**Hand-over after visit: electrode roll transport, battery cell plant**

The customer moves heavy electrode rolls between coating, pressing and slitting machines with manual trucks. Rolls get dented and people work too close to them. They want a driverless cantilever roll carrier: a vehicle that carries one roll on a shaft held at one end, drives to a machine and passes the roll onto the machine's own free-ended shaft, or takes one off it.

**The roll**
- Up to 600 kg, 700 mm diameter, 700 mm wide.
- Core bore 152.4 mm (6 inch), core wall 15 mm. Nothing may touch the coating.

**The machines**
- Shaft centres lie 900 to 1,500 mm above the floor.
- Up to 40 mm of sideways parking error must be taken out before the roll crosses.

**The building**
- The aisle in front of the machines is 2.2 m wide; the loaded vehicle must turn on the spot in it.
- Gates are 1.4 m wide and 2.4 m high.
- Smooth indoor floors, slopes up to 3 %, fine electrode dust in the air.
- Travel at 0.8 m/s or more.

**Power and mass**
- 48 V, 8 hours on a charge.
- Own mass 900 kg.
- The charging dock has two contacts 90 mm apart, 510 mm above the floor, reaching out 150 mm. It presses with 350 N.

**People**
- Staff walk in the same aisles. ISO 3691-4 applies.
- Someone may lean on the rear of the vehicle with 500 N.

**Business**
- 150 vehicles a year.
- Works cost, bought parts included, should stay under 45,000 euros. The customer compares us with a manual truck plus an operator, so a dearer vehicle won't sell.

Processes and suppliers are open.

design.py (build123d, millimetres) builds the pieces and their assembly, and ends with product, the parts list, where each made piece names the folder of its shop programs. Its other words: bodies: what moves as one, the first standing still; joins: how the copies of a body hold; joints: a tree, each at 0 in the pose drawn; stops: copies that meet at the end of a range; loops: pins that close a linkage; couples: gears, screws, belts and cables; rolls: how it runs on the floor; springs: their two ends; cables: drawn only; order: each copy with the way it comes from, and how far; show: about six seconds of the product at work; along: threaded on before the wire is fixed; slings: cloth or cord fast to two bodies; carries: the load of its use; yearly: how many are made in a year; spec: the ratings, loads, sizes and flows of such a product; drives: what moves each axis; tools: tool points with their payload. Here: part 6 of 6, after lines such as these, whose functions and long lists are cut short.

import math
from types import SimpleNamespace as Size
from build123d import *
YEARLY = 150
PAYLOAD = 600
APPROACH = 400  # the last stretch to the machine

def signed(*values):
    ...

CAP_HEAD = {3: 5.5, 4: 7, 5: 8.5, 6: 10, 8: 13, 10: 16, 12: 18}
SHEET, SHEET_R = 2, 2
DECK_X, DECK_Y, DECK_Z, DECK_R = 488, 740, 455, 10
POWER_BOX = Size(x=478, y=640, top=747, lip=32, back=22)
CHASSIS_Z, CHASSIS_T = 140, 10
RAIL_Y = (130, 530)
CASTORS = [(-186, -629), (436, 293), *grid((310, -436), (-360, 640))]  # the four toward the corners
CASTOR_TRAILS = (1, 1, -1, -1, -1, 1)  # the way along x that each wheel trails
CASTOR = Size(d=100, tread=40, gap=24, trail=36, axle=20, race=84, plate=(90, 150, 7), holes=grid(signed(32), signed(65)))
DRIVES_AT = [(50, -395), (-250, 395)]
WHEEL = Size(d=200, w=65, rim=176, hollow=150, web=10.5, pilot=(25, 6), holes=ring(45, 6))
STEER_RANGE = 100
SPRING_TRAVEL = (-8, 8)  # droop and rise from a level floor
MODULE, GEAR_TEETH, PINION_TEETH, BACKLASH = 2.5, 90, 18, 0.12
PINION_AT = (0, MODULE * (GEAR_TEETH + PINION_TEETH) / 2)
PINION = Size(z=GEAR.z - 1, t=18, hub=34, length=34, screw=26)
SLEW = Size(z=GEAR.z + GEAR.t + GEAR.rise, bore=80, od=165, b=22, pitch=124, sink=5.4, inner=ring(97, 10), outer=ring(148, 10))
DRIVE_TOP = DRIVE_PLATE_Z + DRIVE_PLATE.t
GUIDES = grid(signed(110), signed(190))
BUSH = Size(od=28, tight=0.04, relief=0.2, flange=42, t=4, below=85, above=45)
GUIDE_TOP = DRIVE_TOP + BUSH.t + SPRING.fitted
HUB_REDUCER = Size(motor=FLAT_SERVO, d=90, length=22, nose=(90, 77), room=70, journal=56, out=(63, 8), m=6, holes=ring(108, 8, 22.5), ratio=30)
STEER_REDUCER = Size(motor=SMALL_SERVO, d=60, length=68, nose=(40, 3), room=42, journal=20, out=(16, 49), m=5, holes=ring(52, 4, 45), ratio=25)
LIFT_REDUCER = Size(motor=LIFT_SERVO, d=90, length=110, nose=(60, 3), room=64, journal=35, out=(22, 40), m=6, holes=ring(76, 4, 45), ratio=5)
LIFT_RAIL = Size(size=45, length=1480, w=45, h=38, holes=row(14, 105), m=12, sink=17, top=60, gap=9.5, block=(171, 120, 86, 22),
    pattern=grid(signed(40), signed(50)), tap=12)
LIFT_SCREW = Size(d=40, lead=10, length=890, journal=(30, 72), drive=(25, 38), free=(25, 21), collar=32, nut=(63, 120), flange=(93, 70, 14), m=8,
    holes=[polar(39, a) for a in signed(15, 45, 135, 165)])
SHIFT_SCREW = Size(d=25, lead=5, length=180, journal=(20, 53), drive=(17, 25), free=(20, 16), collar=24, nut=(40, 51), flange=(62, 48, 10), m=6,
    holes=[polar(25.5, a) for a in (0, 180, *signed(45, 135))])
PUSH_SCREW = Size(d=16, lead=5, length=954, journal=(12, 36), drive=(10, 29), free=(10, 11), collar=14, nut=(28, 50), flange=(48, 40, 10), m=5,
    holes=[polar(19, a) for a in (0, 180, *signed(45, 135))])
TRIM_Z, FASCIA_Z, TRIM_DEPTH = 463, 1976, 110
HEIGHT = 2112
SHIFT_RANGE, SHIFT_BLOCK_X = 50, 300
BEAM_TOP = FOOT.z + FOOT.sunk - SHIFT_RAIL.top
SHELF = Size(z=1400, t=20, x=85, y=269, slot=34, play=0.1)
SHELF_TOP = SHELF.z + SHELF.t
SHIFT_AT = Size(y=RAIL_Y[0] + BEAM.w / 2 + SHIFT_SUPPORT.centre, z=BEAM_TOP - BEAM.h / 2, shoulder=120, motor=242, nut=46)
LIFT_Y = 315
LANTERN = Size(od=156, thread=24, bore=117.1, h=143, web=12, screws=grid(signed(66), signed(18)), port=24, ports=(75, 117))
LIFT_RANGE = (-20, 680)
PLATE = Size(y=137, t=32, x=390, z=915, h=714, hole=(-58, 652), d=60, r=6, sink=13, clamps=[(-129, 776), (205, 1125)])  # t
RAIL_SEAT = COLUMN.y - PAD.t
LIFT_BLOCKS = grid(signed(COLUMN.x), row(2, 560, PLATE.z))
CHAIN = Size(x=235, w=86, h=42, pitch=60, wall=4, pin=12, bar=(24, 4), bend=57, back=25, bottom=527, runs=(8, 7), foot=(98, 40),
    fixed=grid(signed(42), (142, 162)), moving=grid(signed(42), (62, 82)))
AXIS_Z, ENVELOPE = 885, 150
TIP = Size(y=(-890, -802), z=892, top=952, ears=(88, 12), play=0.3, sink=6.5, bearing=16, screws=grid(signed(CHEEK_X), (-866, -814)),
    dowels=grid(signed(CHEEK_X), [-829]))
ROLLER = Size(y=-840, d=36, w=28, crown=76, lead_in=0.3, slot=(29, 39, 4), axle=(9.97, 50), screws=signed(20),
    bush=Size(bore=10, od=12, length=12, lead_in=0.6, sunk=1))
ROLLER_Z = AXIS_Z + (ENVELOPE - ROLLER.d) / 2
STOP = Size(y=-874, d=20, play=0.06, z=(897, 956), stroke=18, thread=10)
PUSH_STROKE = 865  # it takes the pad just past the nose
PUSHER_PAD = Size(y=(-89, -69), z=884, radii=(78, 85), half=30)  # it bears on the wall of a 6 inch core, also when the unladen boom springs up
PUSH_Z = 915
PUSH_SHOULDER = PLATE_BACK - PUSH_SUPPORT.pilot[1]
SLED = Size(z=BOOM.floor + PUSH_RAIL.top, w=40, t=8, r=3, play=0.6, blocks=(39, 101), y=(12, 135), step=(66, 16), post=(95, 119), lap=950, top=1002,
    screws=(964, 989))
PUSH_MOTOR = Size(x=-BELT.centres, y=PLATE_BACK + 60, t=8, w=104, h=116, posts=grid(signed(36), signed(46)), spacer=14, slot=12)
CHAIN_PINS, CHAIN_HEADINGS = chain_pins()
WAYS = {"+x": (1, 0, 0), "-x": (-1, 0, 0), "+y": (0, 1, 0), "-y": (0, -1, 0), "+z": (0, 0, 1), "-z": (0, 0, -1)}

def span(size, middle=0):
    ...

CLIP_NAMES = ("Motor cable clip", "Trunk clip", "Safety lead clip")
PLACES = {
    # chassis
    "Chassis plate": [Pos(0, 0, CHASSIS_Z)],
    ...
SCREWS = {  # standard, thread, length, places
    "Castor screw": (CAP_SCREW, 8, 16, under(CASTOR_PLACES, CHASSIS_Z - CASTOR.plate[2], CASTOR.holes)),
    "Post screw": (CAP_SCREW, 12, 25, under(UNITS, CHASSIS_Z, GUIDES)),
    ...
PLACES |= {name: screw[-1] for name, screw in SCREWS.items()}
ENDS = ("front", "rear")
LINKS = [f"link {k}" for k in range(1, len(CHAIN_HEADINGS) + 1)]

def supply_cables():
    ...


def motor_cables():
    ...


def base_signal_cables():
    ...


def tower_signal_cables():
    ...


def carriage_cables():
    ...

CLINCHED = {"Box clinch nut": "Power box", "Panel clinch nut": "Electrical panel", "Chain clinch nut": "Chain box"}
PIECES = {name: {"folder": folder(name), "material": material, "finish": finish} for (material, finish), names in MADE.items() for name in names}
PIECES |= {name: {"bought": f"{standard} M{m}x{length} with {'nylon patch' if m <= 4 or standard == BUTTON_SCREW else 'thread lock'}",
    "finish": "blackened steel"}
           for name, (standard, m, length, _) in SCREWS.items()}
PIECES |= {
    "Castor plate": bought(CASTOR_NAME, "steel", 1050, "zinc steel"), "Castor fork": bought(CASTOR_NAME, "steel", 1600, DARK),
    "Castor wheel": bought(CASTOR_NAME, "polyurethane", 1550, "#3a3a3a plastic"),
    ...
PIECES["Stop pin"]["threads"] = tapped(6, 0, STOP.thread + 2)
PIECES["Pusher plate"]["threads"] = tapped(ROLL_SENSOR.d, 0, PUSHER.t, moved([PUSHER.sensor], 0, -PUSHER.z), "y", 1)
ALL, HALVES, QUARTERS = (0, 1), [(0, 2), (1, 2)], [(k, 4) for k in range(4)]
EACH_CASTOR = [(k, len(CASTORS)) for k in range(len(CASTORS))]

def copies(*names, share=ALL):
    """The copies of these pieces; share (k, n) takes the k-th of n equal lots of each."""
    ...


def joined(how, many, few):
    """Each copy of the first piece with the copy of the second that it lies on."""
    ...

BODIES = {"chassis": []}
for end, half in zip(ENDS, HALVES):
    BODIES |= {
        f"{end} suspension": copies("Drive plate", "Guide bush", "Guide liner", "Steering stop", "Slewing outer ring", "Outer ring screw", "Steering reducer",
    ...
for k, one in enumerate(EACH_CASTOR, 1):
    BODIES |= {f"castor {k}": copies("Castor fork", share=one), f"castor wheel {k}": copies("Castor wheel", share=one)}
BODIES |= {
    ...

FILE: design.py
    "carriage": copies("Lift block", "Lift plate", "Lift plate screw", "Upper buffer", "Lift ball nut", "Lift nut screw", "Nut bracket shelf",
        "Nut bracket back", "Nut bracket web", "Nut bracket screw", "Upper bellows bar", "Lower bellows bar", "Bellows bar screw", "Upper bellows",
        "Junction box", "Junction box screw", "Chain box", "Chain clinch nut", "Chain box screw", "Chain fixed end", "Fixed end screw", "Boom cheek",
        "Boom floor", "Boom dowel", "Boom screw", "Ball strip", "Ball unit", "Strip screw", "Tip block", "Tip block screw", "Tip dowel", "Roller axle",
        "Axle set screw", "Stop actuator", "Actuator screw", "Nose", "Nose screw", "Docking camera", "Docking camera screw", "Pusher rail", "Pusher rail screw",
        "Pusher support", "Pusher support screw", "Pusher bearing outer ring", "Pusher motor plate", "Motor spacer", "Motor plate screw", "Pusher motor",
        "Pusher motor screw", "Toothed belt", "Duct cover", "Duct screw", "Nose edge", "Boom lead clip", "Boom clip screw"),
    "tower": copies("Shift block", "Shift ball nut", "Shift nut screw", "Shift nut bracket", "Shift bracket screw", "Tower foot", "Foot screw", "Column",
        "Rail pad", "Tower tie", "Bearing shelf", "Head plate", "Lifting boss", "Arm post", "Tower gusset", "Front gusset", "Cover rib",
        "Lift rail", "Lift rail screw",
        "Lift support", "Lift support screw", "Lift bearing outer ring", "Foot bearing housing", "Housing screw", "Lift lantern", "Lantern screw",
        "Lift reducer", "Lift reducer screw", "Lift motor", "Lift motor screw", "Lower buffer", "Lift switch", "Lift switch screw", "Lower bellows",
        "Electrical panel", "Panel clinch nut", "Electrical panel screw", "Lift servo drive", "Pusher servo drive", "Converter", "Vehicle controller",
        "Safety controller", "Panel unit screw", "IO board", "Board standoff", "Board screw", "Right tower panel", "Left tower panel", "Tower washer",
        "Tower panel screw", "Rear cover", "Rear cover washer", "Rear cover bolt", "Roof", "Roof washer", "Roof screw", "Roof hatch", "Grommet",
        "Hatch screw", "Pedestal", "Navigation camera", "Navigation camera screw", "Right trim", "Left trim", "Corner strip", "Trim stud", "Strip stud",
        "Trim nut", "Sill", "Sill screw", "Button cup", "Stop cup", "Push button", "Stop button", "Stop button head", "Service port", "Button nut",
        "Stop button nut", "Port nut", "Light bar", "Vent filter", "Panel grommet", "Scanner arm", "Arm screw", "Curtain bracket", "Curtain bracket screw",
        "Curtain scanner", "Curtain scanner screw", "Fan", "Fan screw", "Travel switch", "Radio", "Radio nut", "Vent stud", "Vent guard", "Vent nut"),
    **{body: [copy] for body, copy in zip(LINKS, copies("Chain link"))},
}
for body, half in zip(("tower", "carriage"), HALVES):
    BODIES[body] += copies(*CLIP_NAMES, "Clip screw", share=half)

PANELS = copies("Right tower panel", "Left tower panel")
JOINS = [
    *[pair for name in ("Side wall", "End wall", "Cross wall", "Castor rib", "Beam post", "Skirt bracket") for pair in joined("weld", name, "Chassis plate")],
    *[[wall, other, "weld"] for wall in copies("Side wall") for other in copies("End wall", "Cross wall")], *joined("weld", "Beam post", "Side wall"),
    *[["Castor rib-1", wall, "weld"] for wall in ("End wall-1", "Cross wall-1")],
    *[[f"Beam dowel-{dowel}", f"Beam post-{post}", "press"] for dowel, post in ((1, 3), (2, 1), (3, 4), (4, 2))],
    *joined("weld", "Lid rib", "Drive bay lid"), *joined("weld", "Deck rib", "Deck cover"), *joined("snap", "Slot grommet", "Bay cover"),
    *joined("weld", "Power box", "Box foot"),
    *joined("weld", "End ledge", "End skirt"), *joined("press", "Band stud", "End ledge"), *joined("press", "Guide liner", "Guide bush"),
    *joined("glue", "End bumper", "End skirt"), *joined("glue", "Short bumper", "Side skirt"), *joined("glue", "Long bumper", "Side skirt"),
    *joined("press", "Guide bush", "Drive plate"), *joined("press", "Steering stop", "Drive plate"), *joined("press", "Steering dowel", "Steering gear"),
    *joined("clamp", "Steering reducer input", "Steering rotor"), *joined("clamp", "Hub reducer input", "Traction rotor"),
    *joined("clamp", "Lift reducer input", "Lift rotor"),
    *[pair for name in ("Shift", "Lift", "Pusher") for pair in joined("press", f"{name} bearing inner ring", f"{name} ball screw")],
    *[pair for name in ("Shift", "Lift", "Pusher") for pair in joined("snap", f"{name} circlip", f"{name} ball screw")],
    *joined("clamp", "Shift coupling", "Shift ball screw"), *joined("clamp", "Shift coupling", "Shift rotor"),
    *joined("clamp", "Lift coupling", "Lift ball screw"), *joined("clamp", "Lift coupling", "Lift reducer output"),
    *joined("weld", "Column", "Tower foot"), *joined("weld", "Column", "Head plate"), *joined("weld", "Arm post", "Head plate"),
    *joined("weld", "Column", "Tower tie"), *joined("weld", "Bearing shelf", "Tower tie"), *joined("weld", "Lifting boss", "Head plate"),
    *joined("weld", "Rail pad", "Column"), *joined("weld", "Tower gusset", "Column"), *joined("weld", "Tower gusset", "Tower foot"),
    *joined("weld", "Front gusset", "Column"), *joined("weld", "Front gusset", "Tower foot"),
    *[[rib, column, "weld"] for half, column in zip(HALVES, copies("Column")[::-1]) for rib in copies("Cover rib", share=half)],
    *[pair for nut, sheet in CLINCHED.items() for pair in joined("press", nut, sheet)], *joined("snap", "Grommet", "Roof hatch"),
    *joined("press", "Board standoff", "Electrical panel"), *joined("weld", "Pedestal", "Roof hatch"), *joined("press", "Strip stud", "Corner strip"),
    *[[stud, trim, "press"] for half, trim in zip(HALVES, copies("Left trim", "Right trim")) for stud in copies("Trim stud", share=half)],
    *[[copy, panel, "glue"] for half, panel in zip(HALVES, PANELS) for copy in copies("Stop cup", "Light bar", share=half)],
    *joined("glue", "Vent filter", "Vent guard"),
    *[[stud, panel, "press"] for half, panel in zip(HALVES, PANELS) for stud in copies("Vent stud", share=half)],
    *joined("glue", "Button cup", "Right tower panel"), *[[grommet, panel, "snap"] for grommet, panel in zip(copies("Panel grommet"), PANELS)],
    *joined("weld", "Nut bracket shelf", "Nut bracket back"), *joined("weld", "Nut bracket web", "Nut bracket back"),
    *joined("weld", "Nut bracket web", "Nut bracket shelf"),
    *joined("glue", "Upper bellows", "Upper bellows bar"), *joined("glue", "Upper bellows", "Roof"), *joined("glue", "Lower bellows", "Lower bellows bar"),
    *joined("glue", "Lower bellows", "Tower foot"),
    *joined("weld", "Boom cheek", "Boom floor"), *joined("press", "Boom dowel", "Boom cheek"), *joined("press", "Ball unit", "Ball strip"),
    *joined("press", "Tip dowel", "Boom cheek"), *joined("press", "Roller bush", "Tip roller"), *joined("glue", "Nose edge", "Nose"),
    *joined("weld", "Pusher neck", "Pusher plate"), *joined("weld", "Pusher pad", "Pusher neck"),
]


def joint(name, kind, parent, point, way, limits=None, moves=None, **more):
    return {"name": name, "type": kind, "on": parent, "moves": moves or name, "at": list(point), "axis": list(WAYS[way]),
        **({"range": list(limits)} if limits else {}), **more}


def couple(follows, drive, ratio, between, unit=True):
    return {"follows": follows, "drive": drive, "ratio": ratio, "between": between, **({"unit": True} if unit else {})}


def drive(name, by, rated, peak, speed, brake=False):
    return {"joint": name, "by": by, "rated": rated, "peak": peak, "speed": speed, "brake": brake}


JOINTS, STOPS, COUPLES, DRIVES, SPRINGS = [], [], [], [], []

for end, half, (x, y), side in zip(ENDS, HALVES, DRIVES_AT, (1, -1)):
    own = lambda *names: copies(*names, share=half)
    pinion = (x, y + side * PINION_AT[1], PINION.z)
    JOINTS += [
        joint(f"{end} suspension", "slide", "chassis", (x, y, DRIVE_TOP), "+z", SPRING_TRAVEL),
        joint(f"{end} steering", "hinge", f"{end} suspension", (x, y, SLEW.z + SLEW.b / 2), "+z", signed(STEER_RANGE)),
        joint(f"{end} pinion", "hinge", f"{end} suspension", pinion, "+z"),
        joint(f"{end} steering rotor", "hinge", f"{end} suspension", pinion, "+z"),
        joint(f"{end} wheel", "hinge", f"{end} steering", (x, y, WHEEL.d / 2), "+x"),
        joint(f"{end} traction rotor", "hinge", f"{end} steering", (x, y, WHEEL.d / 2), "+x"),
    ]
    STOPS += [{"joint": f"{end} suspension", "at": travel, "between": [own("Guide bush")[0], own(stop)[0]]}
        for travel, stop in zip(SPRING_TRAVEL, ("Guide post", "Spring cap"))]
    COUPLES += [
        couple(f"{end} pinion", f"{end} steering", -GEAR_TEETH / PINION_TEETH, own("Steering pinion", "Steering gear"), False),
        couple(f"{end} steering rotor", f"{end} pinion", STEER_REDUCER.ratio, own("Steering reducer input", "Steering reducer output")),
        couple(f"{end} traction rotor", f"{end} wheel", HUB_REDUCER.ratio, own("Hub reducer input", "Hub reducer output")),
    ]
    # The servo drives limit both peaks to what the reducers bear; the motors could give more.
    DRIVES += [drive(f"{end} steering", own("Steering motor", "Steering rotor"), 140, 190, 90),
        drive(f"{end} wheel", own("Traction motor", "Traction rotor"), 68, 120, 573, True)]
    SPRINGS += [{"copy": copy, "from": [f"{end} suspension", [x + side * dx, y + side * dy, DRIVE_TOP + BUSH.t]],
        "to": ["chassis", [x + side * dx, y + side * dy, GUIDE_TOP]]} for copy, (dx, dy) in zip(own("Suspension spring"), GUIDES)]
for k, ((x, y), trail) in enumerate(zip(CASTORS, CASTOR_TRAILS), 1):
    JOINTS += [joint(f"castor {k}", "hinge", "chassis", (x, y, CHASSIS_Z - 3 * CASTOR.plate[2]), "+z"),
        joint(f"castor wheel {k}", "hinge", f"castor {k}", (x + trail * CASTOR.trail, y, CASTOR.d / 2), "+y" if trail > 0 else "-y")]
JOINTS += [
    joint("shift", "slide", "chassis", (0, RAIL_Y[0], BEAM_TOP), "+x", signed(SHIFT_RANGE), "tower"),
    joint("shift screw", "hinge", "chassis", (SHIFT_AT.shoulder, SHIFT_AT.y, SHIFT_AT.z), "-x"),
    joint("lift", "slide", "tower", (0, RAIL_SEAT, PLATE.z), "+z", LIFT_RANGE, "carriage"),
    joint("lift screw", "hinge", "tower", (0, LIFT_Y, SHELF.z), "-z"),
    joint("lift rotor", "hinge", "tower", (0, LIFT_Y, SHELF_TOP + LANTERN.h + LIFT_REDUCER.length), "-z"),
    joint("push", "slide", "carriage", (0, SLED.post[1], SLED.z), "-y", (0, PUSH_STROKE), "pusher"),
    joint("pusher screw", "hinge", "carriage", (0, PUSH_SHOULDER, PUSH_Z), "+y"),
    joint("pusher rotor", "hinge", "carriage", (PUSH_MOTOR.x, PUSH_MOTOR.y, PUSH_Z), "+y"),
    joint("tip stop", "slide", "carriage", (0, STOP.y, TIP.top), "+z", (0, STOP.stroke)),
    joint("tip roller", "hinge", "carriage", (0, ROLLER.y, ROLLER_Z), "+x"),
    *[joint(link, "hinge", parent, (CHAIN.x, *pin), "+x", (-CHAIN.bend, CHAIN.back) if link == LINKS[0] else span(2 * CHAIN.bend, before - heading), limp=True)
      for link, parent, pin, heading, before in zip(LINKS, ["carriage", *LINKS], CHAIN_PINS, CHAIN_HEADINGS, [CHAIN_HEADINGS[0], *CHAIN_HEADINGS])],
]
COUPLES += [
    couple("shift screw", "shift", 360 / SHIFT_SCREW.lead, copies("Shift ball screw", "Shift ball nut")),
    couple("lift screw", "lift", 360 / LIFT_SCREW.lead, copies("Lift ball screw", "Lift ball nut")),
    couple("lift rotor", "lift screw", LIFT_REDUCER.ratio, copies("Lift reducer input", "Lift reducer output")),
    couple("pusher screw", "push", 360 / PUSH_SCREW.lead, copies("Pusher ball screw", "Pusher ball nut")),
    {"follows": "pusher rotor", "drive": "pusher screw", "between": copies("Motor pulley", "Screw pulley"), "belt": "Toothed belt-1"},
]
DRIVES += [
    drive("shift", copies("Shift motor", "Shift rotor"), 1400, 4200, 20, True),
    drive("lift", copies("Lift motor", "Lift rotor"), 12500, 25000, 100, True),
    drive("push", copies("Pusher motor", "Pusher rotor"), 2700, 5400, 100, True),
    drive("tip stop", copies("Stop actuator", "Stop actuator rod"), 150, 200, 20, True),  # it has no brake: its spindle locks itself
]


# Order of assembly

def turned_way(way, share):
    """The second of two half-turned copies comes from the other side."""
    return {"+": "-", "-": "+"}[way[0]] + way[1] if share == HALVES[1] and way[1] != "z" else way


def first(*names, share=ALL):
    return {"put": copies(*names, share=share)}


def put(way, travel, *names, share=ALL):
    return {"put": copies(*names, share=share), "from": list(WAYS[turned_way(way, share)]), "travel": travel}


def both(way, travel, *names):
    return [put(way, travel, *names, share=half) for half in HALVES]


def group(name, steps, way, travel, share=ALL):
    return [{"group": name, "steps": steps}, {"put": ["@" + name], "from": list(WAYS[turned_way(way, share)]), "travel": travel}]


def fasten(*names, share=ALL, sense=1, reach=15):
    """Screws, nuts and washers, each along its own axis."""
    steps = []
    for name in names:
        ways = {}
        for copy in copies(name, share=share):
            axis = Plane(PLACES[name][int(copy.rsplit("-")[-1]) - 1]).z_dir * sense
            ways.setdefault(tuple(round(v, 6) + 0.0 for v in axis), []).append(copy)
        steps += [{"put": lot, "from": list(way), "travel": (SCREWS[name][2] if name in SCREWS else 0) + reach} for way, lot in ways.items()]
    return steps


def drive_unit(end, half):
    own = {"share": half}
    leg = [
        first("Wheel leg", **own), put("+z", 30, "Cable guard", **own), *fasten("Guard screw", **own),
        put("+z", 90, "Steering gear", **own), put("+z", 30, "Steering dowel", **own), *fasten("Leg screw", **own),
        put("+z", 70, "Slewing inner ring", "Slewing outer ring", **own), *fasten("Inner ring screw", **own),
        put("-x", 100, "Hub reducer", "Hub reducer input", "Hub reducer output", **own), *fasten("Hub reducer screw", **own),
        put("-x", 60, "Traction motor", "Traction rotor", **own), *fasten("Traction motor screw", **own),
        put("+x", 80, "Drive wheel", "Drive tyre", **own), *fasten("Wheel screw", **own),
    ]
    plate = [
        first("Drive plate", **own), put("+z", 100, "Guide bush", **own), *fasten("Guide liner", reach=30, **own), put("+z", 40, "Steering stop", **own),
        put("+z", 60, "Steering reducer", "Steering reducer input", "Steering reducer output", **own), *fasten("Steering reducer screw", **own),
        put("-z", 50, "Steering pinion", **own), *fasten("Pinion set screw", **own), put("+z", 40, "Steering motor", "Steering rotor", **own),
        *fasten("Steering motor screw", **own),
    ]
    return group(f"{end} drive unit", [*leg, *group(f"{end} drive plate", plate, "+z", 120), *fasten("Outer ring screw", "Guard clip", "Guard clip screw", **own)],
        "+z", 470)


def rail_beam(half):
    return [first("Rail beam", share=half), put("+z", 20, "Shift rail", share=half), *fasten("Shift rail screw", share=half),
            *[put(way, 200, "Shift block", share=quarter) for way, quarter in zip(("-x", "+x"), QUARTERS[2 * half[0]:])]]


def end_cover(end, half):
    ledge = [first("End ledge", share=half), *fasten("Band stud", share=half, sense=-1), put("-z", 20, "End skirt", share=half),
        put("-y", 20, "End bumper", share=half)]
    return [*group(f"{end} skirt", ledge, "-y", 260, half), *fasten("Band nut", share=half)]


def tower_panel(name, half, controls):
    own = {"share": half}
    steps = [first(name), put("+x", 50, "Stop cup", **own), put("+x", 50, "Stop button", "Stop button head", **own), put("-x", 50, "Stop button nut", **own),
        put("+x", 10, "Light bar", **own), *fasten("Vent stud", sense=-1, reach=20, **own), put("-x", 20, "Vent guard", **own), *fasten("Vent nut", **own),
        put("-x", 20, "Vent filter", **own), put("+x", 10, "Panel grommet", **own), *controls]
    arm = [first("Curtain bracket", **own), put("+x", 70, "Curtain scanner", **own), *fasten("Curtain scanner screw", **own), put("+z", 20, "Scanner arm", **own),
        *fasten("Curtain bracket screw", **own)]
    return [*group(name.lower(), steps, "+x", 80, half), *group(f"scanner arm {half[0] + 1}", arm, "+x", 20, half), *fasten("Arm screw", **own)]


def trim(name, studs, half):
    return group(f"{name.lower()} {half[0] + 1}", [{"put": copies(name, share=half if len(PLACES[name]) > 1 else ALL)}, *fasten(studs, share=half, sense=-1)],
        "-y", TRIM_DEPTH + 20)


SHIFT_DRIVE = [
    first("Shift ball screw", "Shift ball nut"), put("-x", 140, "Shift nut bracket"), *fasten("Shift nut screw"),
    put("+x", 90, "Shift support", "Shift support races"), put("+x", 50, "Shift lock nut"),
    put("-x", 30, "Shift bearing inner ring", "Shift bearing outer ring"), put("-x", 10, "Shift circlip"), put("-x", 30, "Shift bearing block"),
    put("+x", 30, "Shift coupling"), put("+x", 20, "Shift motor plate"),
    put("+x", 40, "Shift motor", "Shift rotor"), *fasten("Shift motor screw"),
]
TOWER_FRAME = [
    first("Tower foot"), put("+z", 20, "Column"), put("+y", 100, "Tower tie"), put("+z", 20, "Bearing shelf"), put("+z", 20, "Head plate"),
    put("+z", 20, "Lifting boss"), put("-z", 20, "Arm post"), put("-y", 30, "Rail pad"), put("+y", 20, "Tower gusset"), put("+z", 20, "Front gusset"),
    *both("+x", 20, "Cover rib"),
]
LIFT_SCREW_STEPS = [
    first("Lift ball screw", "Lift ball nut"), *group("nut bracket",
        [first("Nut bracket shelf"), put("-y", 20, "Nut bracket back"), put("+z", 20, "Nut bracket web")], "+z", 950), *fasten("Lift nut screw"),
    put("-z", 30, "Lift bearing inner ring", "Lift bearing outer ring"), put("-z", 10, "Lift circlip"), put("-z", 40, "Foot bearing housing"),
]
LIFT_RAIL_SCREWS = [(copy, Plane(place).origin.Z) for copy, place in zip(copies("Lift rail screw"), PLACES["Lift rail screw"])]
COVERED = [copy for copy, z in LIFT_RAIL_SCREWS if any(abs(z - block_z) < LIFT_RAIL.block[0] / 2 + CAP_HEAD[12] for _, block_z in LIFT_BLOCKS)]
BOOM_STEPS = [
    first("Boom floor"), put("+z", 100, "Boom cheek"), put("+y", 30, "Boom dowel"), put("+z", 100, "Pusher rail"), *fasten("Pusher rail screw"),
    put("+y", 160, "Pusher block"), put("+z", 80, "Pusher carriage"), *fasten("Pusher block screw", "Rear block screw"),
    *group("pusher screw", [first("Pusher ball screw", "Pusher ball nut"), put("-y", 20, "Pusher bearing inner ring", "Pusher bearing outer ring"),
        put("-y", 10, "Pusher circlip")], "+y", 1000), *fasten("Pusher nut screw"),
    *group("tip stop", [first("Tip block"), *group("tip roller", [first("Tip roller"), *fasten("Roller bush", reach=20)], "+z", 40), put("+x", 80, "Roller axle"),
        *fasten("Axle set screw"), put("-z", 30, "Stop actuator", "Stop actuator rod"), *fasten("Actuator screw"), put("+z", 80, "Stop pin")], "-y", 100),
    put("+z", 30, "Tip dowel"), *fasten("Tip block screw"),
    put("+z", 20, "Ball strip"), put("+z", 20, "Ball unit"), *fasten("Strip screw"),
    *group("nose", [first("Nose"), put("-y", 60, "Docking camera"), *fasten("Docking camera screw")], "-y", 20), *fasten("Nose screw"),
    put("-y", 20, "Nose edge"),
]
ORDER = [
    first("Chassis plate"), put("+z", 20, "Castor rib"), put("+z", 80, "Side wall"), put("+z", 320, "End wall"), put("+z", 320, "Cross wall"),
    put("+z", 320, "Beam post"), put("+z", 60, "Skirt bracket"), put("+z", 30, "Beam dowel"),
    put("+z", 320, "Guide post"), *fasten("Post screw"),
    *[put("-z", 20, "Castor plate", "Castor fork", "Castor wheel", share=one) for one in EACH_CASTOR], *fasten("Castor screw"),
    *[step for end, half in zip(ENDS, HALVES) for step in drive_unit(end, half)], put("+z", 100, "Suspension spring"), put("+z", 50, "Spring cap"),
    *fasten("Spring cap screw"),
    put("+z", 320, "Battery"), *fasten("Battery screw"), put("+z", 320, "Main fuse", "Base servo drive", "Signal hub", "Code reader", "Motion monitor"),
    *fasten("Floor unit screw", reach=300),
    *both("-y", 20, "Sensor bracket", "Scanner bracket"), *fasten("Sensor bracket screw"), put("-z", 60, "Base scanner"), *fasten("Base scanner screw"),
    *both("-y", 70, "Depth camera"), *fasten("Depth camera screw"),
    put("-y", 20, "Speaker"), *fasten("Speaker screw"), put("-z", 30, "Flank scanner"), *fasten("Flank scanner screw", reach=310),
    *group("front rail beam", [*rail_beam(HALVES[0]), *group("shift drive", SHIFT_DRIVE, "+y", 20), *fasten("Shift support screw", "Shift plate screw"),
        put("-y", 20, "Shift switch"), *fasten("Shift switch screw")], "+z", 140),
    *group("rear rail beam", rail_beam(HALVES[1]), "+z", 140), *fasten("Beam screw", "Traction clip", "Traction clip screw"),
    *[step for end, half in zip(ENDS, HALVES) for step in end_cover(end, half)], *both("+x", 100, "Side skirt"), *both("+x", 150, "Corner band"),
    *both("+x", 20, "Short bumper", "Long bumper"), *fasten("Skirt washer", "Skirt screw"),
    *both("+x", 50, "Deck side panel"), *both("-y", 20, "Deck end panel"), *fasten("Deck washer", "Deck panel screw"),
    *group("deck cover", [first("Deck cover"), put("-z", 20, "Deck rib")], "+z", 40), put("+z", 20, "Bay cover"),
    *group("drive bay lid", [first("Drive bay lid"), put("-z", 20, "Lid rib")], "+z", 40), put("+z", 10, "Slot grommet"), *fasten("Deck screw"),
    *group("tower frame", TOWER_FRAME, "+z", 20), *[step for half in HALVES for step in fasten("Foot screw", share=half)], *fasten("Shift bracket screw"),
    *fasten("Lower buffer", reach=40),
    *group("lift screw", LIFT_SCREW_STEPS, "-y", 320), *fasten("Housing screw", reach=30), put("+z", 30, "Sill"), *fasten("Sill screw"),
    put("+z", 120, "Lift support", "Lift support races"), *fasten("Lift support screw"), put("+z", 70, "Lift lock nut"), put("+x", 10, "Lift key"),
    put("+z", 40, "Lift coupling"),
    *group("lift drive", [first("Lift lantern"), put("+z", 50, "Lift reducer", "Lift reducer input", "Lift reducer output"), *fasten("Lift reducer screw"),
        put("+z", 50, "Lift motor", "Lift rotor"), *fasten("Lift motor screw")], "+z", 600),
    *fasten("Lantern screw"), put("-y", 20, "Lift switch", "Travel switch"), *fasten("Lift switch screw"),
    *[step for k, half in enumerate(HALVES) for step in group(f"lift rail {k + 1}",
        [first("Lift rail", share=half), *[put(way, 800, "Lift block", share=quarter) for way, quarter in zip(("-z", "+z"), QUARTERS[2 * k:])]], "-y", 180)],
    {"put": [copy for copy, _ in LIFT_RAIL_SCREWS if copy not in COVERED], "from": list(WAYS["-y"]), "travel": 70},
    {"put": COVERED, "from": list(WAYS["-y"]), "travel": 70, "aside": dict.fromkeys(copies("Lift block"), [0, 0, 3 * 105])},
    *group("lift plate", [
        first("Lift plate"), *group("boom", BOOM_STEPS, "-y", 100), *fasten("Boom screw"), put("+y", 80, "Pusher support", "Pusher support races"),
        *fasten("Pusher support screw"), put("+y", 50, "Pusher lock nut"),
        put("+y", 30, "Screw pulley"), *fasten("Screw pulley screw"), put("+y", 20, "Motor spacer"),
        *group("pusher drive", [first("Pusher motor plate"), put("+y", 40, "Pusher motor", "Pusher rotor"), *fasten("Pusher motor screw"),
            put("-y", 30, "Motor pulley"), *fasten("Motor pulley screw")], "+y", 50),
        {"put": copies("Toothed belt"), "in_place": "wound"},  # it is laid over both pulleys, with the motor plate slid toward the screw
        *fasten("Motor plate screw"), put("+y", 20, "Junction box"), *fasten("Junction box screw"),
        *fasten("Boom lead clip", "Boom clip screw"), put("-z", 20, "Duct cover"), *fasten("Duct screw"),
        put("-y", 20, "Upper bellows bar", "Lower bellows bar"), *fasten("Bellows bar screw"), *fasten("Upper buffer", reach=30),
    ], "-y", 300), *fasten("Lift plate screw", "Nut bracket screw"),
    *fasten(*CLIP_NAMES, "Clip screw"),
    *group("chain box", [first("Chain box"), *fasten("Chain clinch nut"), put("+y", 80, "Chain fixed end"), *fasten("Fixed end screw")], "-y", 20),
    *fasten("Chain box screw"),
    *group("pusher plate", [first("Pusher plate"), put("+y", 20, "Pusher neck"), put("-y", 20, "Pusher pad"), put("+y", 20, "Roll sensor"),
        put("+y", 50, "Sensor nut"), put("-y", 20, "Chain cover"), put("+y", 20, "Chain moving end"), *fasten("Moving end screw", "Moving end nut")], "+z", 80),
    *fasten("Neck screw"),
    *[{"put": [copy], "in_place": "opened"} for copy in copies("Chain link")],  # each link's cheeks spring over the pins of the last
    *group("electrical panel", [first("Electrical panel"), *fasten("Panel clinch nut"), *fasten("Board standoff", sense=-1),
        put("+y", 20, "Lift servo drive", "Pusher servo drive", "Converter", "Vehicle controller", "Safety controller", "IO board"),
        *fasten("Panel unit screw", "Board screw")], "+y", 160), *fasten("Electrical panel screw"),
    put("-y", 80, "Lower bellows"), put("-y", 40, "Upper bellows"),
    *trim("Left trim", "Trim stud", HALVES[0]), *trim("Right trim", "Trim stud", HALVES[1]),
    *[step for half in HALVES for step in trim("Corner strip", "Strip stud", half)],
    *[step for quarter in QUARTERS for step in fasten("Trim nut", share=quarter)],
    *tower_panel("Right tower panel", HALVES[0], [put("+x", 30, "Button cup"), put("+x", 50, "Push button", "Service port"),
        put("-x", 50, "Button nut", "Port nut")]), *tower_panel("Left tower panel", HALVES[1], []),
    *fasten("Tower washer", "Tower panel screw"),
    *group("rear cover", [first("Rear cover"), put("-y", 20, "Fan"), *fasten("Fan screw")], "+y", 40), put("+z", 30, "Roof"),
    *fasten("Roof washer", "Roof screw", "Rear cover washer", "Rear cover bolt"),
    *group("pedestal", [first("Roof hatch"), put("+z", 20, "Pedestal"), put("-z", 10, "Grommet"), put("+z", 20, "Navigation camera"),
        *fasten("Navigation camera screw"), put("+z", 40, "Radio"), put("-z", 40, "Radio nut")], "+z", 40), *fasten("Hatch screw"),
    *group("power box", [first("Box foot"), put("+z", 120, "Power box"), *fasten("Box clinch nut"),
        put("+y", 100, "Control fuse", "Contactor", "Precharge relay", "Precharge resistor", "Distribution block"), *fasten("Box unit screw"),
        put("+y", 50, "Charging contacts", "Charging socket", "Isolator", "Brake release socket"), *fasten("Charging contact screw", "Isolator screw", reach=30),
        put("-y", 50, "Release socket nut")], "+z", 20),
    *fasten("Power box screw"), put("+y", 110, "Power box lid"), *fasten("Lid screw"),
]

product = {
    "name": "Cantilever roll carrier, 600 kg",
    "yearly": YEARLY,
    "pieces": PIECES,
    "bodies": BODIES,
    "joins": JOINS,
    "joints": JOINTS,
    "stops": STOPS,
    "loops": [{"between": [LINKS[-1], "pusher"], "at": [CHAIN.x, *CHAIN_PINS[-1]], "axis": list(WAYS["+x"])}],
    "couples": COUPLES,
    "springs": SPRINGS,
    # The bellows fold between two bodies, but never come taut and stop nothing
    "slings": [["Upper bellows-1", "carriage", "tower"], ["Lower bellows-1", "tower", "carriage"]],
    "rolls": {"along": list(WAYS["-y"]), "wheels": [[f"{end} wheel", tyre] for end, tyre in zip(ENDS, copies("Drive tyre"))]},
    "drives": DRIVES,
    "tools": [{"on": "Boom floor-1", "at": [0, (PUSHER_PAD.y[0] + STOP.y + STOP.d / 2) / 2, AXIS_Z], "payload_kg": PAYLOAD}],
    "carries": [{"on": copies("Ball strip"), "newtons": round(9.81 * PAYLOAD)}],  # the core bears on the ball units in these strips
    # 48 V: battery, 100 Ah, 150 A peak, by the 150 A fuse beside it, isolator and main contactor to the distribution block. Each drive has a
    #   fused branch of its own: rear steering, front steering, side shift (the base drives from the left) and pusher 20 A on 4 mm2, 30 A at the
    #   peak; rear and front traction 40 A on 10 mm2, 35 A at the peak; lift 63 A on 10 mm2, 80 A at the peak. The controller runs the lift only
    #   while the wheels stand, and steers only at part traction, so the battery gives 110 A at most.
    #   A full-size link from the isolator's switched stud feeds the control fuses: 15 A for the converter, 2 A for the precharge relay, which puts
    #   the resistor across the main contactor for 2 s before that closes. A second contactor puts the charging contacts (60 A) on the battery.
    #   The manual charging socket lies on the same stud and on minus, with no contactor between, so a hand charger wakes a flat battery.
    # Each servo has one cable to its drive, for windings, encoder and, on traction, shift, lift and pusher, the 24 V brake, which the drive switches.
    #   A battery pendant in the brake release socket opens both traction brakes, by their drives' release inputs, while its button is held.
    # 24 V, 15 A: converter to vehicle controller and safety controller. The controller's trunks carry it, with Ethernet and CAN, to the signal hub
    #   (base and flank scanners, motion monitor, depth cameras, code reader, sounder, shift switches, three coils, battery and drive bus), to the
    #   junction box (docking camera, the tip stop's end sensors, roll sensor), to navigation camera, radio and service port, and to the IO board
    #   (1 A: four buttons, two lift switches, two light bars, fan). Jobs, and the machine's word that its shaft is ready, come by the radio.
    # The bus lead from drive to drive carries CAN, 24 V for logic and brakes, and both torque-off channels.
    # Stop buttons and travel switch reach the safety controller in two channels; base and flank scanners, which together see all round, bumper
    #   strips and motion monitor by its trunk to the hub; the nose edge by its own hanging lead to the junction box. That lead also brings the tip
    #   stop actuator its only 24 V, from a safe output. The curtain scanners watch for overhanging obstacles, not for persons, on plain inputs.
    #   At a stop it drops main contactor and precharge relay, takes the torque off all drives and the 24 V off the tip stop; the spring brakes close.
    # The motion monitor reads the safe tracks of the traction and steering encoders from their drives. By its speed and angles the safety
    #   controller picks the scanners' fields, and holds 1 m/s in travel, 0.3 m/s with the lift over 100, and 0.05 m/s in the narrow docking field.
    #   From 0.05 m/s, with 0.1 s to react, the laden vehicle stops in 6.3 mm; strips give 12, the nose edge 11.
    # The traction brakes give 1500 N together: they hold the laden vehicle on 5%, and lift no castor, whatever the load, lift and shift.
    # For travel the pusher closes behind the roll and holds it against the tip stop.
    # Hanging loops, boom leads and traction cables have their clips. Ties along the other runs, plugs, and the earth straps of the covers aren't drawn
    "cables": [*supply_cables(), *motor_cables(), *base_signal_cables(), *tower_signal_cables(), *carriage_cables()],
    "order": ORDER,
    "show": [
        {"move": {"tip stop": STOP.stroke, **{f"castor {k}": 90 * trail for k, trail in enumerate(CASTOR_TRAILS, 1)}}, "seconds": 0.4},
        {"move": {"roll": APPROACH, **{f"castor wheel {k + 1}": -round(math.degrees(2 * APPROACH / CASTOR.d)) for k, _ in EACH_CASTOR}}, "seconds": 1},
        {"move": {"front steering": 90, "rear steering": 90, "lift": 450}, "seconds": 1.4},
        {"move": {"shift": SHIFT_RANGE, "tip stop": 0}, "seconds": 0.7},
        {"move": {"push": PUSH_STROKE}, "seconds": 1.4},
        {"move": {"push": 0, "shift": 0}, "seconds": 1},
        {"move": {"front steering": 0, "rear steering": 0, "lift": 0}, "seconds": 1},
    ],
    "spec": {"grams": 900000, "volts": 48, "run_hours": 8, "size": [None, None, HEIGHT], "loads": [  # a person who leans on the power box, and the dock
        {"on": "Power box lid-1", "newtons": 500, "way": list(WAYS["-y"]), "at": [0, DECK_Y, POWER_BOX.top - 2 * SHEET]},
        {"on": "Charging contacts-1", "newtons": 350, "way": list(WAYS["-y"])}]},
}
